**Product:** a handheld extruder for welding plastic. It melts welding rod and presses it into a joint softened by its own hot air.

**Who and why**
- Tank, duct and pipe fabricators who weld PE and PP sheet too thick for hot-air welding alone.
- They work in the shop and on dry sites, at 0 to 40 °C, up to an hour without a stop.

**Targets**
- Output: 2 kg/h of PE from one 4 mm rod. It must also take 3 mm rod.
- Rod can come from either side of the tool.
- Melt up to 230 °C. Preheating air up to 300 °C, 200 l/min measured cold.
- The weld can run in any direction without the user changing his hold on the main grip.
- The second hand's grip can be set left, right or on top without tools, and holds there under 100 N at any point of it.
- Mass: 7 kg at most without cord.
- Fits a case 600 x 350 x 150 mm inside, with welding shoe on and second grip off.

**Must mate with**
- One 230 V, 16 A socket, by a CEE 7/7 plug on 3 m of cord. No other supply.
- Customers' shoe blanks, 45 x 30 x 54 mm, which they cut to their own seams.

**Safety**
- No air heating without air flow, and no drive on cold plastic.
- Hot surfaces guarded; only the welding end may be bare.
- EN 60335-2-45 and EN 55014-1.

**Volume and maker**
- 3,000 a year.
- We are a mid-sized power tool firm with machining, sheet metal, moulding, electronics and assembly. Regular suppliers cover castings, forgings, extrusions, rubber, gears, heat treatment, motors, heaters and cable.

---

**How to melt two kilograms an hour in a hand tool**

Two kilograms an hour of 4 mm rod is about 46 mm of rod a second. The simplest machine pushes the rod through a heated tube. Heat needs roughly 10 s to reach the middle of a 4 mm PE rod, so that tube would be nearly half a metre long, and the case is only 600 mm. A screw chops and shears the rod, so it melts in much less length. I choose a 16 mm screw in a 140 mm barrel.

The feed flight has a pitch of 16 mm. At 200 rpm it draws 3.2 m/min, and 12.6 mm² x 3.2 m/min at 0.95 g/cm³ is 2.3 kg/h if the rod doesn't slip. The pitch then drops to 13 mm and the root grows from 9.6 to 13.4 mm, which compacts the chips. I allow 13 N m at the screw with peaks of 20, and 100 bar in the melt. Both are estimates until a barrel runs. At 20 N m the 9.6 mm root sees 16T/πd³ = 115 MPa, a quarter of the 460 or so at which the core of nitrided 31CrMoV9 yields in shear.

Heating 0.64 g/s of PE to 230 °C takes about 0.5 kW. A 400 W coil heater gives most of it, and the screw's own work, 13 N m at 21 rad/s, adds 270 W.

**Closing the thrust loop**

On a 16 mm bore, 100 bar pushes the screw back with 2.0 kN and the barrel forward with the same. If the plastic shells carried that, they would creep. Instead the screw bears on the output shaft, and the shaft on a combined needle and thrust bearing in the gear housing's neck. Four M4 bolts hold the barrel to a split aluminium cooling body, about 500 N each. A rib inside that body sits in a groove round the neck and closes the loop in metal, at about 10 MPa.

The cooling body also keeps the feed zone cold, because rod that softens there stops feeding. The barrel is necked to 20 mm ahead of its flange, so only about 0.2 W/K gets from the coil heater to the flange. Two 5 mm channels, one from each side, lead the rod into grooves in a hardened feed sleeve.

**Gearing down from 15,000 rpm**

A 500 W series motor is light, but it needs about 75:1. Two spur stages would need 8.6:1 each. With a 12-tooth pinion at module 1, the last wheel would be over 100 mm across, wider than the whole head. Three stages (52/12, 56/13, 80/20) give 74.7:1, and the largest wheel has a pitch diameter of 52 mm. The motor's 0.19 N m x 74.7 x 0.92 gives 13 N m. Gears and shafts are case-hardened 16MnCr5; the small motor pinion is nitriding steel.

**Where the air heater goes**

The customer has one socket and no air line, so the blower is on board. Warming 270 l/min to 350 °C takes 5.4 g/s x 1.0 kJ/kg K x 330 K = 1.8 kW, so I buy a 2 kW ceramic element. With 400 W for the barrel, 500 W for the drive and 100 W for blower and logic, the tool draws 3,000 W, or 13 A.

Beside the barrel, the 95 mm blower would block one side for the second grip and one rod inlet. Below the barrel it costs only the downward grip position. It lies there at 23°, so that a short elbow reaches the barrel's jacket. The hot air flows forward round the die, through a duct of at least 130 mm² in the shoe holder, and out under a hood ahead of the shoe. At that flow the narrow duct alone takes about 1.5 kPa. Two 70 mm impellers in series do the work. One impeller of equal pressure would be about 99 mm across, and its housing would stand out past the shells.

The elbow, the jacket's ring and the front of the jacket carry the hot air outside the shells, and bare they would burn a hand. One guard of 0.8 mm sheet goes round all three. Only its front edge is welded to the ring, so that little heat is led into it, and it stands 6.7 mm off the jacket.

**Turning the shoe and the grip**

The holder runs on the die's 20 mm journal and turns all the way round. Two M6 set screws in a groove of the die lock it. Its slot takes the 45 x 30 x 54 blank with 0.25 mm a side when cold. The shoe is PTFE, so melt doesn't stick, and its screws pull on steel inserts, because PTFE under preload would creep.

The second grip screws into a steel band round a 64 mm aluminium collar. Turning the grip presses a pad on the collar. Three newton metres on an M10 gives 1.5 kN. Band and pad together press with about 4.9 kN, and at a friction of 0.15 and 32 mm radius they hold about 24 N m. A load of 100 N at the grip's far end, 184 mm out, makes 18 N m.

**Making 3,000 a year**

- Shells, nose cover and blower parts are injection moulded in PA6-GF30; the blower cone and insulating ring near the heat are PPS. The two shells meet on the middle plane, and their ribs and pockets draw toward that seam.
- Cooling body, gear housing and motor flange are aluminium castings with 1 to 4° of draft, and about 0.6 mm of stock where they are machined.
- Jacket, guards and hood are 304 tube and sheet. Welding pulls the jacket out of true, so its flange is faced and its ring and baffle bored afterwards.
- Screw, barrel, die and shafts are turned, and all but the stainless die are hardened.
- Motors, bearings, heating elements, switches, display, thermocouples and plug are bought.

**Order of assembly**

The gearbox comes first, with its motor, then the cooling body round its neck. Feed sleeve, barrel, nose cover and collar slide on from the front, and four bolts fix collar and barrel. Coil heater, screw, die and jacket follow. The air unit is built and wired on the bench, then pushed on the elbow's plug and clamped. Boards and switches lie in the right shell. The left shell closes last and carries no wires, so a cord can be changed with only that shell off. Shoe and side grip finish the tool.

**Check against the brief**

- Output 2 kg/h: 2.3 by calculation, without slip; to be tested. With 3 mm rod it falls to 1.3 at best; how well the feed grooves grip that rod is to be tested.
- Rod from either side: met, 5 mm channels for 4 mm rod.
- Melt 230 °C, air 300 °C: designed for 260 and 350; to be tested. That air sweeps the top of the PTFE shoe, and PTFE is good for about 260 °C in long use. The shoe's temperature is to be measured at full air heat; if it goes higher, the duct needs a floor over the shoe, which the model lacks. Air 200 l/min: estimated at 270; to be tested.
- Any welding direction: met, 360°, though the set screws need a key.
- Grip left, right or on top: met, 270° of swing without tools. Holding 100 N: 24 against 18 N m round the barrel by calculation, but that load also bends the band's legs, and a push fore and aft isn't worked out; to be tested.
- Mass 7 kg: about 6 kg by estimate; to be weighed.
- Case: met for the tool, 523 x 310 x 127 mm over shoe, bend guard, lever knob and grip band; how the cord packs beside it is to be tried.
- Socket: met, 13 of 16 A. At 40 °C the cord's 1.5 mm² cores are at their limit at that current. Their warming has to be measured; if it is too much, the cord must go to 2.5 mm², and its bend guard and clamp with it.
- Shoe blank: met cold, missed hot. From 20 to 230 °C PTFE grows at least 0.8 mm over the blank's 30 mm, and the slot leaves 0.5; the top, 16.5 mm over the melt bore, rises at least 0.4 and has 0.25. The slot must be wider and higher; by how much is to be worked out.
- No heat without air, no cold drive: to be tested. A relay, a separate temperature limiter and a thermal cut-out guard the air element, but the blower-speed check and the cold-drive lock need firmware that isn't written. It is to open the relay when the blower's tacho stops, and to keep the motor off until the melt sensor has read within 10 K of its setting for 5 minutes, a time that is to be tried.
- Guarded hot surfaces: missed in two places. The front guard covers the elbow and the front of the jacket, and its gaps, 6.7 mm round the jacket and 3 mm to the heater guard, 8 mm at the lower corners, are too narrow for a 12 mm fingertip. But under the jacket the tube clamp lies open to its key, and a finger can reach it, the hot tube beside it and the back of the elbow. That place needs a lid that comes off for the key; how it is held is to be worked out, and the model doesn't have it. Behind the front guard the jacket is bare, and its wall leads heat back from the hot air; the steel locking lever is bare too, and its tip stands on the hot barrel. Both need a guard, which the model doesn't have either. The guards' surface temperature is to be measured; until all this is done, anyone who runs the tool needs heat-resistant gloves.
- An hour without a stop, at 0 and at 40 °C: to be tested, above all the temperature of the coil heater's leads.
- Both standards: to be tested; radio emission is unmeasured.
- 3,000 a year: the processes suit it; tooling is not costed.

design.py (build123d, millimetres) builds the pieces and their assembly, and ends with product, the parts list, where each made piece names the folder of its shop programs. Its other words: bodies: what moves as one, the first standing still; joins: how the copies of a body hold; joints: a tree, each at 0 in the pose drawn; after: joints that move first; holds_by: the pair that keeps a setting, or hand, or load; couples: gears, screws, belts and cables; order: each copy with the way it comes from, and how far; show: about six seconds of the product at work; stands: false if it is held, hung or bolted down; comes_out: pulls right out; in_place: wound, tied or threaded where it sits; yearly: how many are made in a year; spec: the ratings, loads, sizes and flows of such a product; drives: what moves each axis; tools: tool points with their payload; harnesses: wires and cables with their ends, holds and runs, cut to length; fills: oil, gas, sand, potting or vacuum in a vessel, not drawn. Part 1 of 7:

FILE: design.py
import functools
import math
from bisect import bisect
from collections import namedtuple

from build123d import *


# Tool frame: x along the barrel from the shoe's seat rearward, z up from the barrel's axis; "left" is -y, the side handle's side.
# A name that ends in _X is a station along the barrel. Round pieces are built along their own z, with their own y upward.
AXIS_Z = 290  # barrel axis above the floor, on which the cord lies

DRAFT, CORE_DRAFT, CAST_FILLET, CAST_STOCK = 1.5, 3, 1, 0.6  # of the castings
MOULD_DRAFT, RIB_DRAFT = 1, 0.6

# Shoe, holder and hood
SHOE_L, SHOE_W, SHOE_H, SHOE_TOP, SHOE_R = 45, 30, 54, 16.5, 1.5
SHOE_SCREWS, SHOE_SCREW_X, SHOE_PLAY = [(-7, -15), (7, -15)], 8, 0.25
INSERT_D, INSERT_L, SHOE_THREAD_L = 8, 15, 17
HOLDER_D, HOLDER_L, HOLDER_FLARE, HOLDER_CHEEK, CHEEK_BEVEL = 45, 23.7, (-1, 15), 14, 1.6
HOLDER_HALF, HOLDER_CROWN, HOLDER_TOP, HOLDER_SLOPE, HOLDER_BOTTOM = 18.5, 11.5, 30, 60, -23
DUCT_W, DUCT_RING, DUCT_KNEE, DUCT_ROOF, DUCT_RAMP = 16, (24, 40.4), 18, 26.5, (2, 13)  # the hot air climbs through the holder
SET_SCREW_X, SET_SCREW_D, SET_SCREW_L, SET_SCREW_DIP, SET_SCREW_EASED = 9, 6, 10, 12, 90
CHEEK_FIELD, CHEEK_FIELD_R, CHEEK_FIELD_DEPTH, CHEEK_FIELD_DRAFT = (-9, -0.5, -17.5, -2), 1, 0.7, 45  # from and to what x and z it is sunk
HOOD_T, HOOD_BACK_X, HOOD_L, HOOD_W, HOOD_LIP, HOOD_DROOP, HOOD_CHEEK = 1.2, -3, 11.5, 22, 11, 30, 10
HOOD_TAB_W, HOOD_TAB_L, HOOD_SCREW_DOWN, HOOD_THREAD_L = 10, 11.5, 7.5, 4.6

# Melt path
MELT_BORE, SPIGOT_D, SPIGOT_L, DIE_D, DIE_GROOVE_D, DIE_GROOVE_W = 6, 10, 12, 20, 17, 6.2
DIE_COLLAR_X, DIE_THREAD, DIE_PITCH, DIE_THREAD_L, DIE_MOUTH, DIE_CONE = 24, 18, 1.5, 12, 14, 60
DIE_FLATS, DIE_FLATS_X, DIE_FLATS_W = 17, 17.5, 8
BARREL_X, BARREL_L, BARREL_D, BORE = 26, 140, 24, 16
BARREL_FLANGE_T, BARREL_BOLT_R, LEAD_BUSH_D, LEAD_BUSH_NECK, LEAD_BUSH_BORE, LEAD_BUSH_NOSE = 6, 16.5, 7, 6, 4.5, 5
LEAD_HOLE_R, COIL_LEAD_ANGLE, SENSOR_LEAD_ANGLE, SENSOR_HOLE_D = 16.5, 78, 103, 4  # mains and sensor pass the flange in holes of their own
CHOKE_X, CHOKE_D, CHOKE_RAMP = 151, 20, 4.5  # this neck lets only 0.2 W/K from the coil to the feed zone
SCREW_X, SCREW_TIP, SCREW_PLAY, FLIGHT_W, RUN_OUT = 33, 7, 0.2, 2.4, 4
MELT_PITCH, MELT_TURNS, METER_TURNS, FEED_PITCH, FEED_TURNS = 13, 9, 3, 16, 2  # 16 of rod a turn: 3.2 m/min, 2.3 kg/h at 200 rpm
METER_ROOT, FEED_ROOT, SHANK_AF, SHANK_L = 13.4, 9.6, 10, 14
SHANK_GROOVE_D, SHANK_GROOVE, SHANK_RING = 7.7, (10.5, 12.5), 1.5  # O-ring 7.5 x 1.5
SLEEVE_D, SLEEVE_L, SLEEVE_PILOT, GROOVE_W, GROOVE_DEPTHS, RIDGE = 24, 18, 2.5, 4.6, (0.8, 3), 0.2
MOUTH_D, MOUTH_R, MOUTH_ANGLE = 5.5, 10, 28  # leads 4 mm rod from its channel into the groove
SLEEVE_KEY_W, SLEEVE_KEY_L, SLEEVE_KEY_AT, SLEEVE_KEY_SUNK, SLEEVE_KEY_PLAY = 4, 14, 8.5, 2, 0.1
COIL_X, COIL_TURNS, COIL_PITCH, COIL_D, COIL_GRIP = 77, 12, 4, 28.4, 0.08
COIL_LEADS, COIL_LEAD_R, COIL_HEAD_L = 4.2, 17.8, 9
COIL_BAND_T, COIL_BAND_WRAP, COIL_BAND_NOTCH, COIL_CUT_OUT_ANGLE = 0.5, 350, (4, 8.5), 60
TIE_W, TIE_T, TIE_HEAD, TIE_PITCH = 4.6, 0.25, (3.2, 7, 6.2), 12
SENSOR_D, MELT_SENSOR_X, MELT_SENSOR_L, SENSOR_SUNK = 1.5, 100, 50, 1.9  # its tip lies under the middle of the coil, clear of the turns

# Jacket and collars
JACKET_X, JACKET_D, JACKET_T = 30, 43, 1
JACKET_RING_X, JACKET_RING_D, JACKET_RING_L = 21, 49, 13
HOLDER_SOCKET_L, HOLDER_SOCKET_PLAY = 3, 0.3  # the holder turns in the jacket ring
SLOT_ROWS, SLOT_L, SLOT_W, SLOT_COUNT, NOTCH_X, NOTCH_W, NOTCH_R = (90.5, 126.5), 31, 5, 12, 131, 16, 1.5
BAFFLE_X, BAFFLE_T, BAFFLE_PLAY = 71.5, 2, 0.2
WELD_STOCK, JACKET_SHORT = 1, 0.5  # once the jacket is welded, its flange is faced, and ring and baffle are bored in line, square to it
LEAD_COVER_ARC, LEAD_COVER_T, LEAD_COVER_FLAT, LEAD_COVER_LIP, LEAD_COVER_L = (34, 92), 0.5, 0.6, 2.5, 79
FRONT_GUARD_X, FRONT_GUARD_END, FRONT_GUARD_W, FRONT_GUARD_T, FRONT_GUARD_KNEE = 22, 73.5, 58, 0.8, -30
FRONT_GUARD_FLOOR, FRONT_GUARD_CHEEK = (175, 186), (20, -10)  # its floor's ends along the air unit's axis; the cheeks' height over that axis at the rear, and their z at the jacket
JACKET_FLANGE_X, JACKET_FLANGE_D, JACKET_FLANGE_T, JACKET_BOLT_R, JACKET_BOLT_HOLE = 155, 58.5, 2, 25.5, 4.3
LOCK_COLLAR_X, LOCK_COLLAR_W, LOCK_COLLAR_D, LOCK_COLLAR_BORE, LOCK_BOSS = 139.5, 13, 33, 24.1, 20
LEVER_L, LEVER_D, LEVER_KNOB_D, LEVER_KNOB_L, LEVER_TIP, LEVER_STUD = 45, 8, 13.5, 16, 12, 11
LEVER_KNOB_FLUTES, LEVER_KNOB_FLUTE_D = 18, 0.8
LEVER_THREAD, LEVER_KNOB_THREAD, COLLAR_SCREW_D = 8, 6, 6
COLLAR_D, COLLAR_RIM, COLLAR_WEB, BAND_SEAT_D, JACKET_BOLT_DEPTH = 61, 5, 3, 64, 10
RING_D, RING_REAR_D, RING_L, RING_LIP = 70, 75, 20, 2
RING_PLAY, RING_CORD, RING_SQUEEZE, RING_CORD_ROOM = 0.5, 2, 0.4, 2.7  # the collar seats on the barrel alone, and an O-ring 43 x 2 presses the ring home

# Side handle; lengths count from the barrel's axis
HANDLE_X, BAND_W, BAND_T, BAND_PLAY = 177, 13, 2, 0.1
NUT_START, NUT_T, NUT_W, NUT_END_L, PAD_END, PAD_W, STUD_TIP = 41, 12, 16, 18, 39, 24, 36
HANDLE_START, HANDLE_L, HANDLE_FLANGE_D, HANDLE_NECK_D, HANDLE_D, HANDLE_END_D, HANDLE_BORE = 56, 128, 60, 29, 33.5, 39.5, 25
HANDLE_NECKS, FLUTES, FLUTE_L, FLUTE_DEPTH, FLUTE_FLOOR, FLUTE_SLOPE = (11, 116), 14, 90, 1, 1.2, 40
STUD_D, STUD_PITCH, STUD_L, DOG_D, DOG_L, STUD_FLATS, STUD_FLAT_L = 10, 1.5, 44, 7, 4, 8, 10
HANDLE_RANGE = [-225, 45]  # with the grip in, which can't pass the air heater; the bare ring turns all 360

# Cooling body
BOSS_D, BOSS_L, COOLER_D, COOLER_L, COOLER_GAP, BOSS_THREAD_L = 43, 20, 64, 60, 0.2, 13
FIN_T, FIN_GAP, FIN_RIB, LEAD_WAY_W, HEAD_ROOM_W, HEAD_ROOM_Z = 2.5, 5, 12, 11, 16, 28
FIN_GAPS = [(38, 8.5), (41, 8.5), (47, 8.5), (47, 13.5), (47, 8.5)]  # diameter at the floor, thickness left at the joint
FIN_NOTCHES, AIR_RING_D = [(7, 13), (22, 36), (7, 13)], 48  # from and to what height each fin is notched; staggered, so that the air sweeps the gaps
GALLERY_W, GALLERY_FLOOR, GALLERY_ROOF, GALLERY_MOUTH = 8, -30, -21.3, -24.5  # the 26 mm2 left beside the cross bolt meter the cold air to 75 l/min
CROSS_BOLT_X, CROSS_BOLT_Z, CROSS_BOLT_SEAT = 213.5, 25, 11
ROD_CHANNEL_D, ROD_ANGLE, ROD_RISE, ROD_ENTRY = 5, 40, 4, 9.5

# Gearbox
STAGES = [(1, 52, 12, 0.35), (0.8, 56, 13, 0.35), (0.6, 80, 20, 0)]  # module, wheel's teeth, pinion's teeth, pinion's shift; from the screw to the motor
BACKLASH = 0.08
SLOW_ANGLE, MOTOR_DROP = 72, 12
OUTPUT_X, NECK_X, NECK_D, NECK_L, NECK_GROOVE_X, NECK_GROOVE_W, NECK_GROOVE_D = 198, 201, 38, 26, 221, 4, 34
THRUST_X, OUTPUT_HEAD_D, OUTPUT_SEAL_D, OUTPUT_SEAL_W = 205.5, 25, 32, 4  # sealing ring G 25 x 32 x 4
NECK_PIN_X, NECK_PIN_Y, NECK_PIN_D, NECK_PIN_L = 217.5, 15.5, 4, 10
CASE_X, CASE_WALL, CASE_STEP_X, PLATE_X, PLATE_T, COVER_ROOM, COVER_L, MOTOR_X = 241, 3, 255.5, 268, 8.5, 9.5, 13.5, 298
SLOW_WHEEL_X, MOTOR_SCREW_X = 257, 289
CASE_SCREWS, CASE_DOWELS = [(35, 12), (35, -20.5), (-35, -20.5), (-31.5, 38.5)], [(36, -12), (-36, -12)]
CASE_BOSS_D, CASE_THREAD_L, DOWEL_D, DOWEL_L, DOWEL_DEPTH = 9, 9.5, 3, 20, 6
LUG_T, LUG_R, LUG_CUTTER = 5, 6, 6
BEARINGS = {"6003": (17, 35, 10, 22.8), "608": (8, 22, 7, 12.5), "626": (6, 19, 6, 10.2)}  # bore, outside, width, over the inner ring
BALL_PLAY = 0.02
NKX_BORE, NKX_D, NKX_L, NKX_HEAD_D, NKX_HEAD_L, NKX_WASHER, NKX_PLAY = 17, 26, 25, 30, 9, 3, 0.04
WHEELS = [(15, 22, 14, 2), (10, 18, 10, 2), (7.5, 12, 8, 1.2)]  # bore, hub, length, length of the hub before the teeth
KEYS = [(5, 12, 3, 2.3), (3, 8, 1.8, 1.4), (2, 6, 1.2, 1)]  # DIN 6885 A: width, length, depth in the shaft, depth in the hub
CIRCLIP_GROOVE_D, CIRCLIP_GROOVE_W, CIRCLIP_T, CIRCLIP_END = 14.3, 1.1, 1, 2.7  # DIN 471, 15 x 1
WAVE_WASHERS, WAVE_H = {"608": (21.6, 17.8, 0.3), "626": (18.6, 15.3, 0.25)}, 1.2  # outside, bore, sheet; fitted height, 2 when free
SEAL_D, SEAL_W, MOTOR_PILOT_L, SHOULDER_D = 16, 7, 2.5, 18
FLAT, PRESS, LEAD_IN, RELIEF_W, RELIEF_DEPTH, CENTRE_D, HUB_FILLET = 1, 0.02, 0.5, 1, 0.2, 3, 0.8
SEAT_FIT, JOURNAL_FIT = 0.01, 0.006  # bearing seats N7 and m5; k5 on the small journals
BOND_GAP = 0.06  # for retaining compound
EARTH_LUG_T, EARTH_LUG_L, EARTH_WASHER_T = 0.8, 15, 0.5
EARTH_TAB_Z, EARTH_TAB_T, EARTH_TAB_W, EARTH_TAB_L, EARTH_PITCH = -46, 7, 12, 20, 9.5  # it hangs under the motor flange, and lies open when the left shell is off
MOTOR_D, MOTOR_FLATS, MOTOR_STACK, MOTOR_BORE, MOTOR_NOSE, MOTOR_L, MOTOR_ARM = 70, 60, 30, 38, 23, 91, 21
BRUSH_BACK, BRUSH_OUT, BRUSH_W, BRUSH_CHOKE_D, BRUSH_CHOKE_L, BRUSH_CHOKE_OUT = 12, 33, 11, 6, 16, 26
MOTOR_SHAFT, MOTOR_SHAFT_L, MOTOR_FLAT_L, MOTOR_HOLES, MOTOR_PINION_W = 8, 28, 14, (51, 12), 7

# Air unit; lengths count forward along its axis from the shells' face, and its own x is upward
BLOWER_AT, BLOWER_TILT = (253.5, 0, -127), 23
BLOWER_D, BLOWER_CASE_L, DIFFUSER_T, BLOWER_CONE_D, BLOWER_SHOULDER, BLOWER_L, BLOWER_NOSE_D, BLOWER_WALL = 95, 20, 2, 93, 33, 66, 70, 3
BLOWER_BOLT_R, BLOWER_BOLT_SEAT, FLANGE_BOLT_R = 41.5, 4, 30.5
CASE_POST_D, CASE_POST_SEAT, CONE_POST_D, CONE_POST_L = 10, 15, 7, 15
INTAKE_D, INTAKE_R, INTAKES, DIFFUSER_EYE, OUTLET_D, OUTLET_R, OUTLET_STEP = 9, 19.5, 8, 36, 10, 17, 46
IMPELLER_D, IMPELLER_W, IMPELLER_T, IMPELLER_HUB, IMPELLERS = 70, 9.5, 1.8, 9, (4, 23)
# Count, from radius, to radius, angle at the inner end, halfway and at the outer end. The air swirls toward rising angles:
# the return vanes take it in 78 degrees from radial, and let it go radially
IMPELLER_BLADES, RETURN_VANES, RETURN_VANE_H, VANE_T = (9, 16, 33.5, (0, -25, -40)), (8, 20, 41, (6, -1, -24)), 5.5, 1.4
FAN_MOTOR_D, FAN_MOTOR_L, FAN_SHAFT, FAN_SHAFT_L, FAN_MOTOR_HOLES = 28, 40, 5, 33, 19
FAN_SHOULDER_D, FAN_THREAD, FAN_THREAD_L, FAN_WASHER = 8, 4, 7, (10, 5.3, 1)
BLOWER_LEAD_R, BLOWER_DUCTS, BLOWER_LEAD_W = 40.5, [(-50, -46, -42), (-35, -31)], 3  # one duct for earth and mains and one for the two sensors, walled off from the impellers
LID_D, LID_Z, LID_T, LID_CUP_D, LID_CUP_H, LID_LEG_D = 84, 34, 1.5, 12, 7, 3  # cover over the second impeller
LID_WINDOWS, LID_WINDOW_D, LID_LEG_TURN = (50, 140, 230), 44, -34
GASKET_D, GASKET_SHEET, GASKET_T, FLANGE_T = 72, 3, 2.5, 1.5  # the heater tube seats on the cone when the gasket is squeezed to GASKET_T
EARTH_PIN_R, EARTH_PIN_ANGLE, EARTH_PIN_L = 29, -70, 8
HEATER_D, HEATER_T, HEATER_END, MICA_T, MICA_PLAY = 48, 1, 180, 0.5, 0.3
STOP_RING_D, STOP_RING_T, STOP_RING_L = 44, 2, 5.8
AIR_SENSOR_L, SENSOR_POT_D, SENSOR_POT_L, AIR_SENSORS = 115, 4, 14, [(-2.1, 0), (2.1, 0)]  # one for the control and one for the limiter
GUARD_D, GUARD_T, GUARD_END, GUARD_BEADS, GUARD_NOTCH = 65, 1.2, 172, (4, 9, 14), (30, 30)
DIMPLE_R, DIMPLE_L, DIMPLE_DEPTH, DIMPLE_EDGE, BEAD_W, BEAD_DEPTH, GUARD_NOTCH_R = 8, 22, 6, 3.6, 1.5, 0.4, 3
ELEMENT_D, ELEMENT_FOOT, ELEMENT_L = 44, 10, 92
PRONG_D, PRONG_L, PRONGS = 4, 14, [(0, -12), (0, 12)]  # 8 mm of creepage from each socket to the air sensors between them
PRONG_LAND, PRONG_TIP_D, CONTACT_BORE = 4, 3.7, 3.8  # reamed H7: each finger gives 0.08 to 0.1, and presses with 7 to 9 N
FINGER_L, FINGER_GAP, CRIMP_D, CRIMP_BORE, CRIMP_L = 12, 0.6, 3.5, 1.8, 7
CUT_OUT_W, CUT_OUT_T, CUT_OUT_L, CUT_OUT_R, CUT_OUT_UP, CUT_OUT_SUNK = 7.5, 3.8, 20, 1, 15.5, 10.5
ELBOW_D, ELBOW_T, ELBOW_R, ELBOW_LEAD, ELBOW_RISE, AIR_PORT_D = 28, 2, 28, 12, 10, 24
ELBOW_CAP, ELBOW_PLUG, CAP_WALL, CAP_EDGE, SLIT_W, SLIT_L, PLUG_PLAY = 3, 6, 2, 0.8, 1.5, 40, 0.2
CLAMP_W, CLAMP_T, CLAMP_SCREW_UP, CLAMP_LUGS, CLAMP_FLAT = 6, 1.2, 30, 8, 1.5
BRANCH_X, BRANCH_D, BRANCH_Z, BRANCH_DRILLED = 229, 15, -75, 34
HOSE_D, HOSE_BORE = 16, 11.5  # it bulges behind both walls that it is squeezed through
HOSE_L, HOSE_CAP, HOSE_SQUEEZE = 51.7, 2, 0.3

# Shells
WALL = 3
SKIN = 1.2  # elastomer over the rear cheeks and the grip, and depth of the sunk band
JOINT_X, JOINT_LEAN = 264, 20  # joint of nose cover and shells
LIP_T, LIP_H, LIP_PLAY = 1.2, 2, 0.15
SEAM_LIPS = [((247, -171), (408, -178)), ((348, -131), (391, -98)), ((335, -85), (377, -62)), ((418, 62), (430, 35))]  # x, z of each tongue's ends
NOSE_LIPS = [((3, 71), (-30, 67)), ((-42, 41), (-43, 28)), ((-44, -13), (-43, -23)), ((-28, -47), (3, -50))]  # y, z
ROOF_BLEND, KEEL_BLEND, NECK_BLEND, SEAT_BLEND = 2.5, 12, 4, 15
# z, half width at the front, in the middle and at the rear corner, x of that corner, x and half width of the back
HEAD_ROWS = [
    (-73, 18, 26, 19, 384, 397, 11),
    (-62, 25, 36, 26, 398, 412, 15),
    (-54, 31, 42, 32, 411, 425, 18),
    (-46, 37.5, 45.5, 39, 422, 436, 24),
    (-36, 43, 47.5, 44.5, 432, 441, 32),
    (-22, 45, 49, 47.5, 432, 441, 35),
    (-4, 45.5, 49.5, 48.5, 419, 437.5, 27),
    (14, 45.5, 49.5, 48.5, 402, 433, 18),
    (28, 45, 49.5, 48.5, 391, 429.5, 11),
    (35, 44.5, 49, 48, 404, 431.5, 20),
    (43, 44, 48.5, 47.5, 414, 433, 29),
    (54, 42.5, 47, 46, 412, 426, 31),
    (63, 39.5, 44, 43.5, 406, 417.5, 30),
    (70, 34, 39, 39.5, 400.5, 410, 28),
    (77, 26, 30, 32, 392, 400, 22),
]
HEAD_FRONT, HEAD_MIDDLE = 224, 305
# x, height on the middle plane, change of height at 50 from it
ROOF_ROWS = ((200, 39, -10), (218, 48, -10), (236, 56.5, -11), (254, 64, -12), (272, 70, -12), (295, 74, -11), (345, 73.5, -8), (405, 72.5, -7), (450, 68, -7))
KEEL_ROWS = ((215, -45, 7), (240, -51.5, 8), (262, -58, 10), (290, -66, 13), (320, -70, 15), (360, -68, 15), (400, -61, 13), (450, -47, 8))
# The grip loop, from the grip's top round to the web: inner x, z; outer x, z; half width; inner and outer rounding
LOOP_ROWS = [
    (378, -50, 437, -36, 24, 13, 17),
    (382.5, -67, 435, -56, 19, 12, 16),
    (386, -84, 432, -74, 18, 11, 16),
    (390.5, -112, 437.5, -104, 18, 11, 16),
    (396, -141, 445, -135, 18, 11, 16),
    (398, -154, 446.5, -155, 19, 11, 14),
    (395, -161, 424, -174, 18.5, 9, 11),
    (387, -165, 398, -187, 18.5, 8, 9),
    (376, -166, 370, -191, 19.5, 9, 10),
    (366, -157, 336, -182.5, 22, 14, 12),
    (355, -141, 296, -171, 24.5, 18, 14),
    (345.5, -119, 256, -146, 26, 20, 14),
    (337.5, -93, 250, -98, 27, 20, 10),
    (339, -74, 252, -72, 27.5, 20, 10),
    (348, -50, 256, -50, 28, 20, 10),
]
# Blower seat: back along the blower's axis, radius, height at which its flank has run into the web
SEAT_ROWS = [(-2, 47, 56), (8, 46.5, 56), (24, 43, 54), (45, 36, 47), (65, 28, 38), (82, 21, 28), (95, 14, 19)]
# Nose cover: x on the axis, lean of the section, how far its brow, its shoulders and its flanks have grown from the ring to the shells; the crown cuts the brow off
NOSE_ROWS = [
    (205, 0, 0, 0, 0),
    (211, 2, 0.05, 0.08, 0.155),
    (217, 4, 0.39, 0.18, 0.31),
    (231, 9, 0.92, 0.51, 0.6),
    (247, 14.5, 1.5, 0.755, 0.85),
    (JOINT_X, JOINT_LEAN, 1, 1, 1),
]
BROW_ANGLES, SHOULDER_ANGLES = (1, 30), (30, 60)  # from the top: where the brow runs into the shoulder, and the shoulder into the flank
NOSE_VENTS = [((241, 50), (279, 56.5)), ((232, 38.5), (272.5, 43)), ((223.5, 26.5), (267.5, 29.5))]  # x, z of each vent's ends
VENT_SHAPE = [(0, 2), (0.05, 4.2), (0.3, 4.8), (0.6, 4.4), (0.88, 2.8), (1, 1.1)]  # share of its length, half width
VENT_TROUGH_D, VENT_TROUGH, VENT_STEP, VENT_SPLAY, VENT_DRAFT = 12, 0.48, 0.8, 7, 13  # the trough's share of the length, its depth at the front, and its angle to the barrel
NOSE_SCREW_X, NOSE_SCREW_Y, NOSE_SCREW_Z = 246, 37, -32
INLET, INLET_WINDOW_X = [(210, 7), (232.5, 12.5), (226.5, -4), (210, -3)], 214.5
INLET_T, INLET_FLANGE = 4, 1.5
SIDE_BAND = [(203, 7.5), (272, 22), (311, 27.5), (378, 31.5), (362, -15.5), (261, -8.5), (203, -4.5)]
SKIN_LINE = [(382, 30.5), (400, 28), (470, 30), (470, -130), (413, -153), (400, -86), (410, -82.5), (422, -54.5), (423, -40), (406.5, -18), (365.5, -15)]
CHEEK_RIBS = [(397, 425, 23.5), (405, 428, 13), (413, 430, 3), (421, 433, -7), (428, 436, -17)]  # from x, to x, z
SKIN_KEYS, SKIN_KEY_W = [(386, 13, 48.5), (377, -6, 48.7), (399, -8, 48.5), (413, -103, 18), (417, -128, 18)], 2  # x, z, half width of the shell there
GRIP_RIB, GRIP_RIB_PITCH, GRIP_RIBS, GRIP_LEAN, RIB_H = (415.5, -87.5), 13.5, 5, 10, 1.1
LOUVRE_FRONT, LOUVRE_REAR, LOUVRES, LOUVRE_H = ((314, 22.5), (303.5, -6.5)), ((370.5, 26), (358.5, -10)), 5, 4.5  # ends of the top and bottom louvre
PANEL, PANEL_Y, PANEL_T, PANEL_SCREW = [(311.5, 27), (376, 30.5), (361, -14.5), (298.5, -10.5)], 47, 2.2, (332.5, -8.5)
LOUVRE_BACK, LOUVRE_RAMP = PANEL_Y - 2.4, 60  # the wall behind the panel's seat runs out in a ramp
PANEL_CELLS, PANEL_CELL_H, PANEL_ROW_PITCH = 12, 1.7, 2.8  # two rows of holes over each louvre
PANEL_WINDOWS, PANEL_WINDOW_H = [(0.05, 0.11), (0.38, 0.7), (0.95, 1.01)], 3  # from and to what share of the top louvre
SHELL_SCREWS = [(289.5, 49), (257.5, -42.5), (416, 55), (298, -103.5), (417, -165.5)]  # the first two pass through the gearbox's lugs
SHELL_BOSSES = [(43, 38), (38, 38), (36, 25), (23.5, 16), (15, 16)]  # depth of the hole in the right shell, length of the screw
BOSS_TIES = [(70, 2, 28), (265, 2, 24), (45, 4.5, 2.5), (345, 2, 15), (300, 2, 6)]  # heading, thickness, distance from the seam
WELL_D, WELL_BOSS_D, SCREW_BOSS_D, SCREW_HOLE_D, PILOT_D, THREAD_GRIP = 7, 9.8, 8, 3.8, 3, 13
SPIGOTS, SPIGOT_POST_D, SPIGOT_WALL, SPIGOT_H = [(424, -30, 42.5), (421.5, -111.5, 14)], 6, 1.3, 3  # x, z, depth of the hole; they line up the seam under the skins
RIB_T, ROOT_R, LEDGE_SPAN, LEDGE_DEPTH = 1.5, 0.8, 69, 2.5
# Rounded roots: both sides of the bulkhead, the motor's cradle and the bend guard's seat, then the keypad's rim and the screw's scoop
RIB_ROOTS = [(346, -44, -34), (348, -44, -34), (324, -45, -32), (326, -45, -32), (436, -14, -155), (436, -14, -158), (293, -18, 70), (257, -35, -128)]
# Fresh air enters by the louvres ahead of the bulkhead, over the heat sink. The fan draws it through the air guide into the closed room
# between floor and deck, which it leaves by the louvres behind the bulkhead
BULKHEAD_X, FLOOR_Z, DECK_Z, FAN_EYE = 347, -52, 29.7, 42
FLOOR_KNEE_X, FLOOR_RISE = 397, 10  # behind the air guide the floor rises, so that the cord's cores pass over the trigger switch
GUIDE_D, GUIDE_L, GUIDE_WALL, GUIDE_DISH, GUIDE_GROOVE, GUIDE_BEAD, GUIDE_RIB_L, GUIDE_RIB_PITCH = 73.4, 49, 1.6, 2, 2.4, 1.8, 10, 16
# Ribs across web, foot and grip: x, z of both ends, and how far short of the seam they stop
CROSS_RIBS = [((298, -103.5), (303, -181), 18), ((366, -154), (352, -191), 7), ((386, -163), (392, -192), 7), ((388, -117.5), (441, -108), 5)]
CRADLE_RIBS = [((310, -107), (310, -180)), ((335, -142), (335, -186)), ((291, -158), (351, -158)), ((299, -117), (321, -117)), ((300.2, -138), (321, -138))]
CRADLE_TIP = 11  # of these ribs, which hold blower driver and relay
DRIVER_AT, DRIVER_BODY, RELAY_AT, RELAY_BODY = (321, 0, -158), (50, 30, 22), (310, 0, -128), (14, 29, 30)
RELAY_TABS, RELAY_TAB_L = (-9, -4, 4, 9), 7  # two for the contact and two for the coil
NAME_FIELD = [(322, 45), (372, 46), (372, 58), (322, 57)]
FIELD, FIELD_W, FIELD_DEPTH = ((322.5, -156), (355, -166)), 5, 0.4  # the sunk field on the web
RECESS_FRONT, RECESS_REAR, RECESS_BOW, RECESS_Z, KEYPAD_T, KEYPAD_TAIL_X = (299, 30.5), (402, 36), 3.5, 65.5, 1, 401
KEY_ROWS = [(309, 18.5, 10, 16), (392, 23, 14, 20)]  # x, pitch, length, width
DISPLAY_X, DISPLAY_L, DISPLAY_W, DISPLAY_RIM = 349, 59, 41, 3
DISPLAY_DEPTH, DISPLAY_BOARD, DISPLAY_HOLES = 6.5, (77, 53), (72, 47)
WINDOW_T, WINDOW_FLANGE, WINDOW_LEDGE, GLASS_SUNK, GLASS_T = 3, 3.5, 1.8, 3.2, 0.8  # the frame's ledge takes a blow on the window, 1.2 above the glass
WINDOW_GATE_W, GATE_RELIEF = 6, 0.9
FRAME_T, FRAME_FLANGE, BORDER_T, BORDER_H = 2, 1.2, 1.2, 2

# Power board, and the control board over its 5 V end; places on both count from the power board's middle
BOARD_X, BOARD_Z, BOARD_L, BOARD_W, BOARD_T, BOARD_NOTCH = 352, 34, 96, 80, 1.6, (2.6, 2)
CONTROL_FRONT, CONTROL_W, CONTROL_NOTCH, CONTROL_STEP = 18, 76, (5, 2.8), (32, -16)  # it is notched for the ledges, and steps back from the supply module
STANDOFFS, STANDOFF_L, STANDOFF_AF = [(29.5, -11.5), (30, 32), (36.5, -26)], 10, 5.5
LINK_AT, LINK_ROWS, LINK_PITCH, LINK_PIN, LINK_HOLE_D = (30.4, 14.5), 4, 2.54, 0.64, 1
SINK_Y, SINK_ENDS, SINK_BACK, SINK_H, SINK_BASE = 25, (-32, 11), 4.5, 19, 8  # it ends 10 short of the 5 V side
SINK_RELIEF, TRIAC_SCREW_Z = (6, 3), 15.8  # its foot stands back from the triacs' pads
SKIRT_ENDS, SKIRT_Y, SKIRT_TOP, SKIRT_ARM, SKIRT_BACK = (-49, -10), (33, 44.2), 8, 5, 3  # the finned skirt hangs behind the right shell's intake louvres
SINK_FINS, SINK_FIN_T, SINK_GAP = 6, 1.4, 4
SINK_NOTCHES = (-7.3, -1)  # floors of what is milled off ahead of the triacs and behind the skirt
SINK_SCREWS, SINK_EARTH = [(-6, 36), (4, 36)], (-14, 36.5)
TRIAC_X, TRIAC_TAB_T, LEG_W, LEG_T, LEG_OUT, LEG_Z = -26.5, 1.3, 0.8, 0.5, 2.7, 1.6  # TO-220; the legs are bent forward and spread to the terminal's pitch
TRIAC_TERMINAL_Y, TRIAC_TERMINAL_W, TRIAC_TERMINAL_H, POLE_MOUTH, POLE_HOLE_D = 14, 8.2, 10, 2.6, 1.6
TERMINAL_X, POLE_PITCH, TERMINALS = -41, 5.08, {"motor": 28, "coil": 14, "air": 0, "mains": -14, "blower": -28}
SOCKET_X, SOCKETS = 43.5, {"display": 24, "limit sensor": 11, "keypad": 0, "air sensor": -11, "knob": -19.5, "blower speed": -29.7}
RELAY_SOCKET, MELT_SOCKET = (22, 31.5), (38, 32)

# Switches and cord
TRIGGER_AT, TRIGGER_BODY, TRIGGER_ENDS, TRIGGER_W, TRIGGER_OUT, TRIGGER_TRAVEL = (392, 0, -80.5), (28, 36, 19), (-9, 14), 14, 16, 6.5
TRIGGER_HORN = 4
LOCK_AT, LOCK_D, LOCK_OUT, LOCK_TRAVEL = (12.5, 5), 11, 24, 4
MAIN_SWITCH_AT, MAIN_SWITCH_RIM, MAIN_SWITCH_CUT, MAIN_SWITCH_DEPTH, ROCKER_TILT = (306, 26.5, -78), (31, 15), (28, 12), 16, 10
KNOB_AT, KNOB_LEAN, KNOB_D, KNOB_L, KNOB_WELL, KNOB_PANEL, KNOB_DISH = (341, 0, -106), 19, 18, 10, 12, 2, 38
KNOB_FLUTES, KNOB_FLUTE_D, KNOB_FLUTE_DEPTH, KNOB_WALL = 12, 2.4, 0.7, 2.2
POT_SHAFT, KNOB_HUB_D, KNOB_SLIT, KNOB_GRIP = 6, 8.6, 1.4, 0.12
POT_WASHER_T = 1.6  # keeps the shaft's end off the stiff roots of the knob's fingers
CORD_AT, CORD_LEAN, CORD_D, BEND_GUARD_D, BEND_GUARD_L = (435, 0, -166), 29, 9, 18, 76
GUARD_GROOVE_D, GUARD_GROOVE = 15, (-9, -6.6)
CORD_CLAMP_IN, CORD_CLAMP_SPAN, CORD_CLAMP_Y, CORD_CLAMP_T, CORD_END = 27, 18, 4, 3, 46
PLUG_AT, PLUG_HEADING, PLUG_D, PLUG_L = (665, -270), -60, 39.5, 62  # CEE 7/7

# Wiring
# A fork is a slot in a rib of the right shell: the bundle's middle, its heading from x toward z, the width that grips it, and how many lie one behind the other.
Fork = namedtuple("Fork", "x y z heading width count", defaults=[1])
FORK_PRONG, FORK_OVER, SLOT_REACH = 1.6, 2, 10
WALL_FORKS = {
    "flank": Fork(297.5, 39.5, 0, -90, 4.3),
    "bilge": Fork(300, 35, -36, -90, 4.3),
    "neck": Fork(327, 11, -76, -90, 3.8),
    "web": Fork(324, 14, -125, -90, 3.2),
    "air sensors": Fork(281, 14, -96, 75, 2.1, 2),
    "driver feed": Fork(288, 12, -116, -90, 2.5),
}
GRIP_FORK = Fork(409, 4, -113.7, 100, 6.2)  # in the grip's cross rib: it keeps the cord's cores off the spigot as the shells close
COMB_XS, COMB_Z, COMB_FOOT, COMB_TIP = (340, 364), -58, -68, 0.3
COMB_SLOTS = {"cord": (7.5, 6.2), "trigger": (14, 4.1)}  # y, width
LEDGE_SLOTS = {"signals": (38.5, 52.5, (4.3, 3.7)), "melt sensor": (37.5, 58.5, (2.1, 2.1)), "sink earth": (37.5, 45.5, (2,))}  # y, z, width in the front and the rear ledge
TIE_EYES, TIE_EYE_L, TIE_EYE_T, TIE_HOLE_X, TIE_HOLE_D = [(-35, 8), (-35, -10)], 5, 4, 293.8, 4  # on the motor flange, for cable ties 2.5 x 1
LUG_TIE_HOLE, LUG_SLOPE, LEAD_RAMP_X = (280.5, 50.5), 30, 211  # the coil heater's leads climb out of the cooling body, and are tied to the motor flange's lug
TRIGGER_POLES, TRIGGER_WELL_D, TRIGGER_WELL_L = [(4.5, -6), (10, -6)], 4.5, 3.5  # two screw terminals in the trigger switch's top
PLUG_ROOMS = {"JST VH 2": (8.1, 8.7, 7), "Micro-Fit 2x2": (7.1, 7.1, 6), "JST XH 4": (12.5, 5.9, 5), "JST ZH 7": (12.2, 3.5, 3)}  # in the sockets: along the row, across, deep
DRIVER_MAINS, DRIVER_PHASES, DRIVER_SPEED = (7, -4), (-7, -4), (4, 7)  # y, z on its front face, twice, and x, y on its top
DISPLAY_SOCKET_AT, DISPLAY_SOCKET_BODY = (26, 14), (13.5, 4.4, 6)
HANK_LAYERS, HANK_STEP, HANK_WAIST, HANK_LOOP, HANK_BELLY, HANK_REACH = 4, 22, 19.5, 330, (38, 90), 140  # the 3 m cord as delivered, hanked round its plug

# Stations that follow from the sizes
COLLAR_X = JACKET_FLANGE_X + JACKET_FLANGE_T
COOLER_X = BARREL_X + BARREL_L
RING_X = COOLER_X + BOSS_L - RING_LIP
COLLAR_L, JACKET_L = RING_X - RING_PLAY - COLLAR_X, COLLAR_X - JACKET_SHORT - JACKET_X
GAP_MIDDLES = [BOSS_L + FIN_T + FIN_GAP / 2 + k * (FIN_T + FIN_GAP) for k in range(len(FIN_GAPS))]  # from the cooling body's front
COVER_X = PLATE_X + PLATE_T
MELT_SENSOR_Z = (BARREL_D + SENSOR_D) / 2 - SENSOR_SUNK
COIL_L = COIL_TURNS * COIL_PITCH
COIL_MIDDLE, COIL_END = COIL_X + COIL_L / 2, COIL_X + COIL_L + COIL_PITCH
COIL_BAND_X = BAFFLE_X + BAFFLE_T
COIL_BAND_L = LOCK_COLLAR_X - LOCK_COLLAR_W / 2 - 1 - COIL_BAND_X
COIL_BAND_R = COIL_D / 2 + COIL_BAND_T
METER_END, MELT_END = (SCREW_TIP + MELT_PITCH * turns for turns in (METER_TURNS, MELT_TURNS))  # from the screw's tip
FEED_END, SCREW_SHOULDER = MELT_END + FEED_PITCH * FEED_TURNS, OUTPUT_X - SCREW_X
FAST_BEARING_X, FAST_WHEEL_X = COVER_X - BEARINGS["608"][2], COVER_X
KEY_X = [x + length / 2 + 0.3 for x, (_, _, length, _) in zip((CASE_X, SLOW_WHEEL_X, FAST_WHEEL_X), WHEELS)]
THRUST_SEAT = THRUST_X + NKX_HEAD_L - NECK_X  # from the neck's front
SEAL_X = MOTOR_X - MOTOR_PILOT_L - 0.5 - SEAL_W
BRUSH_CHOKE_X = MOTOR_X + MOTOR_L - 5 - BRUSH_CHOKE_L
CONE_START = BLOWER_CASE_L + DIFFUSER_T
HEATER_START = BLOWER_L + GASKET_T
GUARD_START = HEATER_START + FLANGE_T
LEDGES = [BOARD_X + side * LEDGE_SPAN / 2 for side in (-1, 1)]
SKIRT_BOTTOM = SKIRT_TOP + SKIRT_ARM + SINK_FINS * (SINK_GAP + SINK_FIN_T)
TRIACS = [(TRIAC_X + 3 * k * POLE_PITCH, SINK_Y) for k in range(3)]  # for air element, coil heater and motor
TRIAC_POLES = [(x + leg * POLE_PITCH, TRIAC_TERMINAL_Y) for x, _ in TRIACS for leg in (-1, 0, 1)]
LINK_PINS = [(LINK_AT[0] + (i - 0.5) * LINK_PITCH, LINK_AT[1] + ((LINK_ROWS - 1) / 2 - j) * LINK_PITCH) for j in range(LINK_ROWS) for i in (0, 1)]
RATIOS = [wheel / pinion for _, wheel, pinion, _ in STAGES]
CENTRES = [module * (wheel + pinion) / 2 for module, wheel, pinion, _ in STAGES]
PITCHES = {3: 0.5, 4: 0.7, 5: 0.8, 6: 1, 8: 1.25, 10: 1.5}
COLLAR_THREADS = {-1: COLLAR_SCREW_D, 1: LEVER_THREAD}  # left and right in the locking collar
BASE = (Align.CENTER, Align.CENTER, Align.MIN)
HANG = (Align.CENTER, Align.CENTER, Align.MAX)


def polar(radius, angle, about=(0, 0)):
    return about[0] + radius * math.cos(math.radians(angle)), about[1] + radius * math.sin(math.radians(angle))


def heading(a, b):
    return math.degrees(math.atan2(b[1] - a[1], b[0] - a[0]))


def past_bend(angle, radius):
    """From a sheet's underside at the start of a downward bend about y to its underside at the end."""
    return Pos(0, 0, -radius) * Rot(0, angle, 0) * Pos(0, 0, radius)


# Shafts of the gearbox: y, z
MOTOR_AT = (0, -MOTOR_DROP)
SLOW_AT = polar(CENTRES[0], SLOW_ANGLE)
SPAN = math.dist(MOTOR_AT, SLOW_AT)
FAST_AT = polar(CENTRES[2], heading(MOTOR_AT, SLOW_AT) + math.degrees(math.acos((CENTRES[2] ** 2 + SPAN**2 - CENTRES[1] ** 2) / (2 * CENTRES[2] * SPAN))), MOTOR_AT)
MOTOR_SCREWS = [(i * MOTOR_HOLES[0] / 2, j * MOTOR_HOLES[1] / 2 - MOTOR_DROP) for i in (-1, 1) for j in (-1, 1)]
BRUSH_CHOKES = {side: (side * (BRUSH_W + BRUSH_CHOKE_D) / 2, -MOTOR_DROP - side * BRUSH_CHOKE_OUT) for side in (-1, 1)}
BARREL_BOLTS = [polar(BARREL_BOLT_R, 45 + 90 * k) for k in range(4)]
JACKET_BOLTS = [polar(JACKET_BOLT_R, 90 + 120 * k) for k in range(3)]
BLOWER_BOLTS = [polar(BLOWER_BOLT_R, 90 * k) for k in range(4)]
FLANGE_BOLTS = [polar(FLANGE_BOLT_R, 45 + 90 * k) for k in range(4)]
EARTH_PIN = polar(EARTH_PIN_R, EARTH_PIN_ANGLE)
CONTACTS = [*PRONGS, EARTH_PIN]
BLOWER_LEAD_ANGLES = sum(BLOWER_DUCTS, ())

BLOWER_LEADS = [polar(BLOWER_LEAD_R, angle) for angle in BLOWER_LEAD_ANGLES]
LEAD_HOLE, SENSOR_HOLE = (polar(LEAD_HOLE_R, angle) for angle in (COIL_LEAD_ANGLE, SENSOR_LEAD_ANGLE))
EARTHS = [(COVER_X + EARTH_TAB_W / 2, EARTH_TAB_Z + side * EARTH_PITCH / 2) for side in (1, -1)]  # x, z: for the cord alone, and for heater tube and heat sink
FAN_MOTOR_SCREWS = [(side * FAN_MOTOR_HOLES / 2, 0) for side in (-1, 1)]
DISPLAY_SCREWS = [(i * DISPLAY_HOLES[0] / 2, j * DISPLAY_HOLES[1] / 2) for i in (-1, 1) for j in (-1, 1)]
FORKS = WALL_FORKS | {"grip": GRIP_FORK}
FORKS |= {f"{name} {end}": Fork(x, y, COMB_Z, 0, width) for name, (y, width) in COMB_SLOTS.items() for end, x in zip(("front", "rear"), COMB_XS)}
FORKS |= {f"{name} {end}": Fork(x, y, z, 0, width) for name, (y, z, widths) in LEDGE_SLOTS.items() for end, x, width in zip(("front", "rear"), LEDGES, widths)}

# Frames within the tool
AXIAL = Plane.YZ.location
SIDE = Plane.XZ.location  # outlines in x, z; heights count from the seam to the left
SLEEVE_KEY = Plane((0, SLEEVE_KEY_SUNK - SLEEVE_D / 2, SLEEVE_KEY_AT), x_dir=(0, 0, 1), z_dir=(0, -1, 0))  # under the feed sleeve, in its frame
BLOWER = Pos(BLOWER_AT) * Rot(0, BLOWER_TILT - 90, 0)
JOINT = Plane(Pos(JOINT_X, 0, 0) * Rot(0, 90 + JOINT_LEAN, 0))
DISPLAY = Pos(DISPLAY_X, 0, RECESS_Z)
DISPLAY_SOCKET = Pos(*DISPLAY_SOCKET_AT, -DISPLAY_DEPTH - BOARD_T - DISPLAY_SOCKET_BODY[1] / 2) * Rot(90, 0, 0)  # a socket's mouth in its unit's frame, with z outward and x along the row
DRIVER_SOCKETS = {plug: Plane((-DRIVER_BODY[0] / 2, *at), x_dir=(0, 1, 0), z_dir=(-1, 0, 0)).location for plug, at in (("JST VH 2", DRIVER_MAINS), ("Micro-Fit 2x2", DRIVER_PHASES))}
DRIVER_SOCKETS["JST XH 4"] = Pos(*DRIVER_SPEED, DRIVER_BODY[2] / 2)
BOARD_TOP = Pos(BOARD_X, 0, BOARD_Z + BOARD_T)
CONTROL_TOP = BOARD_TOP * Pos(0, 0, STANDOFF_L + BOARD_T)
SINK_LUG = BOARD_TOP * Pos(*SINK_EARTH, SINK_BASE) * Rot(0, 0, -90)
CORD_LUG, TUBE_LUG = (SIDE * Pos(*at, EARTH_TAB_T / 2) * Rot(0, 0, turn) for at, turn in zip(EARTHS, (70, 30)))
LINK_LUG = TUBE_LUG * Pos(0, 0, EARTH_LUG_T) * Rot(0, 0, 35)
TRIGGER = Pos(TRIGGER_AT) * Rot(90, 0, GRIP_LEAN)
MAIN_SWITCH = Pos(MAIN_SWITCH_AT) * Rot(-90, 0, 0)
POT = Pos(KNOB_AT) * Rot(0, 90 - KNOB_LEAN, 0) * Pos(0, 0, -KNOB_WELL - KNOB_PANEL)
POT_BODY = POT * Pos(0, 0, -POT_WASHER_T)
CORD = Pos(CORD_AT) * Rot(0, 180 - CORD_LEAN, 0)
CORD_CLAMP = CORD * Pos(0, -CORD_CLAMP_Y, -CORD_CLAMP_IN) * Rot(90, 0, 0)
COIL_CUT_OUT = Pos(COIL_MIDDLE, 0, 0) * AXIAL * Rot(0, 0, COIL_CUT_OUT_ANGLE - 90) * Pos(0, COIL_BAND_R + CUT_OUT_T / 2, CUT_OUT_L / 2) * Rot(0, 180, 0)
ELBOW = BLOWER * Pos(0, 0, HEATER_END)
ELBOW_X = (ELBOW * Pos(0, 0, ELBOW_CAP + ELBOW_LEAD)).position.X - ELBOW_R * (1 - math.sin(math.radians(BLOWER_TILT)))
SET_SCREWS = [Pos(SET_SCREW_X, 0, 0) * Rot(side * (90 + SET_SCREW_DIP), 0, 0) for side in (1, -1)]  # left and right, z outward
HOOD = Pos(HOOD_BACK_X, 0, HOLDER_TOP - HOOD_T)
HOOD_ROOF = HOLDER_CROWN - 2 * HOOD_T * math.tan(math.radians(HOLDER_SLOPE / 2))
HOOD_TABS = [Pos(-HOOD_TAB_W / 2, side * HOOD_ROOF) * Rot(0, 0, side * 90) for side in (-1, 1)]
HOOD_SCREWS = [HOOD * edge * past_bend(HOLDER_SLOPE, HOOD_T) * Pos(HOOD_SCREW_DOWN, 0) for edge in HOOD_TABS]


# ---------------------------------------------------------------- features


def half_section(*profile):
    """The sketch of a round piece, to be revolved about z; the profile's points are (diameter, z)."""
    return Face(Wire.make_polygon([(d / 2, 0, z) for d, z in profile]))


def stepped(*steps):
    """The half section of a shaft whose steps are (diameter, from z, to z)."""
    return half_section((0, steps[0][1]), *[(d, z) for d, *ends in steps for z in ends], (0, steps[-1][2]))


def turned(*profile):
    return Solid.revolve(half_section(*profile), 360, Axis.Z)


def rod(d, z0, z1, at=(0, 0)):
    return Solid.make_cylinder(d / 2, z1 - z0, Plane((*at, z0)))


def tapered(d, z0, z1, at=(0, 0), draft=MOULD_DRAFT):
    """A moulding's boss or core pin, which is d across at z0 and narrows toward z1."""
    return Pos(*at) * turned((0, z0), (d, z0), (d - 2 * abs(z1 - z0) * math.tan(math.radians(draft)), z1), (0, z1))


def drill(d, z0, z1, *places):
    """Holes along z in the part that is being built."""
    add([rod(d, z0, z1, at) for at in places or [(0, 0)]], mode=Mode.SUBTRACT)


def drilled(d, depth, angle=140):
    """A blind hole that runs down from z = 0 and ends in the drill's point."""
    return turned((0, 0), (d, 0), (d, -depth), (0, -depth - d / 2 / math.tan(math.radians(angle / 2))))


def tapped(d, depth, angle=140):
    """A blind thread that runs down from z = 0, with its core hole three pitches deeper."""
    return rod(d, -depth, 0).fuse(drilled(d - PITCHES[d], depth + 3 * PITCHES[d], angle))


def reamed(d, depth):
    """A blind seat for a pin that runs down from z = 0, with its pilot hole a little deeper."""
    return rod(d, -depth, 0).fuse(drilled(d - 0.2, depth + 1))


def sink(hole, z, way, *places):
    """Copies of a hole in the part that is being built, from the level z toward +z (way 1) or -z (-1)."""
    add([Pos(*at, z) * Rot(90 + 90 * way, 0, 0) * hole for at in places or [(0, 0)]], mode=Mode.SUBTRACT)


def ring_groove(d, z0, z1, over=None):
    """A groove down to the diameter d in the part that is being built."""
    revolve(half_section((d, z0), (over or d + 8, z0), (over or d + 8, z1), (d, z1)), Axis.Z, mode=Mode.SUBTRACT)


def rims(piece, *sizes):
    """The circular edges of a piece at each (diameter, z)."""
    circles = piece.edges().filter_by(GeomType.CIRCLE)
    return [edge for edge in circles if any(abs(2 * edge.radius - d) < 0.002 and abs(edge.arc_center.Z - z) < 0.002 for d, z in sizes)]


def cross_rod(d, y0, y1, at, d1=None):
    """A cylinder or cone along y through the place x, z."""
    plane = Plane((at[0], y0, at[1]), z_dir=(0, y1 - y0, 0))
    return Solid.make_cone(d / 2, d1 / 2, abs(y1 - y0), plane) if d1 else Solid.make_cylinder(d / 2, abs(y1 - y0), plane)


def block(x0, x1, y0, y1, z0, z1):
    return Solid.make_box(x1 - x0, y1 - y0, z1 - z0, Plane((x0, y0, z0)))


def side_prism(points, y0, y1, radius=0, grow=0):
    """An outline in x, z, extruded from y0 to y1."""
    wire = Wire.make_polygon([(x, y0, z) for x, z in points])
    face = Face(wire.offset_2d(grow, Kind.INTERSECTION) if grow else wire)
    return Solid.extrude(face.fillet_2d(radius + grow, face.vertices()) if radius else face, (0, y1 - y0, 0))


def belt(*circles, z=0):
    """The face inside a taut line round circles (centre, radius), given anticlockwise."""
    pairs = list(zip(circles, circles[1:] + circles[:1]))
    normals = [heading(a, b) - math.degrees(math.acos((r - s) / math.dist(a, b))) for (a, r), (b, s) in pairs]
    edges = []
    for k, ((a, r), (b, s)) in enumerate(pairs):
        wrap = (normals[k] - normals[k - 1]) % 360
        edges.append(Edge.make_three_point_arc(*[(*polar(r, normals[k] - wrap * part, a), z) for part in (1, 0.5, 0)]))
        edges.append(Edge.make_line((*polar(r, normals[k], a), z), (*polar(s, normals[k], b), z)))
    return Face(Wire(edges))


def sleeve(outside, bore, length):
    with BuildPart() as piece:
        Cylinder(outside / 2, length, align=BASE)
        drill(bore, 0, length)
    return piece.part


def flatted(d, z0, z1):
    """A seat with one flat."""
    return rod(d, z0, z1).cut(block(d / 2 - FLAT, d, -d, d, z0, z1))


def hexagon(across, z0, z1):
    return Solid.extrude(Face(Wire.make_polygon([(*polar(across / math.sqrt(3), 60 * k), z0) for k in range(6)])), (0, 0, z1 - z0))


def spur(module, teeth, shift, z0, z1):
    """Involute teeth of 20 degrees, the first one on x."""
    pitch, alpha = module * teeth / 2, math.radians(20)
    base, root, tip = pitch * math.cos(alpha), pitch + module * (shift - 1.25), pitch + module * (shift + 1)
    involute = lambda angle: math.tan(angle) - angle
    thick = module * (math.pi / 2 + 2 * shift * math.tan(alpha)) - BACKLASH / 2
    half = lambda r: math.degrees(thick / (2 * pitch) + involute(alpha) - involute(math.acos(min(base / r, 1))))
    start, edges = max(base, root), []
    flank = (start, 0.6 * start + 0.4 * tip, tip)
    for k in range(teeth):
        point = lambda r, side, tooth=k: (*polar(r, 360 * tooth / teeth + side * half(r)), z0)
        for side in (-1, 1):
            edges.append(Edge.make_three_point_arc(*[point(r, side) for r in flank]))
            if root < start:
                edges.append(Edge.make_line(point(root, side), point(start, side)))
        edges += [Edge.make_three_point_arc(*[point(tip, side) for side in (-1, 0, 1)]), Edge.make_line(point(root, 1), point(root, -1, k + 1))]
    return Solid.extrude(Face(Wire(edges)), (0, 0, z1 - z0))


def wheel_teeth(stage, z0, z1):
    module, teeth, _, shift = STAGES[stage]
    return spur(module, teeth, -shift, z0, z1)


def pinion_teeth(stage, z0, z1):
    module, _, teeth, shift = STAGES[stage]
    return spur(module, teeth, shift, z0, z1)


# A leg of a sheet piece: the middle of the edge that it is bent down from, with x outward; the bend's width and angle; its outline; its own legs
Leg = namedtuple("Leg", "edge width angle outline legs", defaults=[()])


def folded(outline, legs, sheet, radius):
    """The flats and bends of a sheet piece."""
    solids = [Solid.extrude(outline, (0, 0, sheet))]
    for leg in legs:
        section = Face.make_rect(leg.width, sheet, Plane.YZ.shift_origin((0, 0, sheet / 2)))
        solids.append(leg.edge * Solid.revolve(section, leg.angle, Axis((0, 0, -radius), (0, 1, 0))))
        solids += [leg.edge * past_bend(leg.angle, radius) * solid for solid in folded(leg.outline, leg.legs, sheet, radius)]
    return solids


def rectangle(x0, x1, y0, y1, radius=0, z=0):
    face = Face(Wire.make_polygon([(x0, y0, z), (x1, y0, z), (x1, y1, z), (x0, y1, z)]))
    return face.fillet_2d(radius, face.vertices()) if radius else face


def disc(d, at=(0, 0)):
    return Face(Wire.make_circle(d / 2, Plane((*at, 0))))


def rounded(outline, radius):
    """An outline with all its sharp corners rounded."""
    face = outline.face()
    edges = face.outer_wire().order_edges()
    sharp = [edge @ 0 for before, edge in zip(edges[-1:] + edges, edges) if (before % 1).get_angle(edge % 0) > 1]
    return face.fillet_2d(radius, [corner for corner in face.vertices() if any((Vector(corner) - at).length < 0.001 for at in sharp)])


def drafted(outline, z0, z1, angle=DRAFT, edge=CAST_FILLET):
    """A casting's wall or core: the outline at z0 narrows by the draft toward z1, where its edge is rounded."""
    body = Solid.extrude(Pos(0, 0, z0) * outline, (0, 0, z1 - z0))
    body = body.draft(body.faces().filter_by(Plane.XY, reverse=True), Plane((0, 0, z0), z_dir=(0, 0, z1 - z0)), angle)
    return body.fillet(edge, body.edges().filter_by_position(Axis.Z, z1 - 0.1, z1 + 0.1)) if edge else body


def feet(piece, *levels):
    """The edges at which bosses rise from a casting's faces on these levels."""
    faces = [face for face in piece.faces().filter_by(Plane.XY) if any(abs(face.center().Z - z) < 0.1 for z in levels)]
    return [edge for face in faces for wire in face.inner_wires() for edge in wire.edges()]
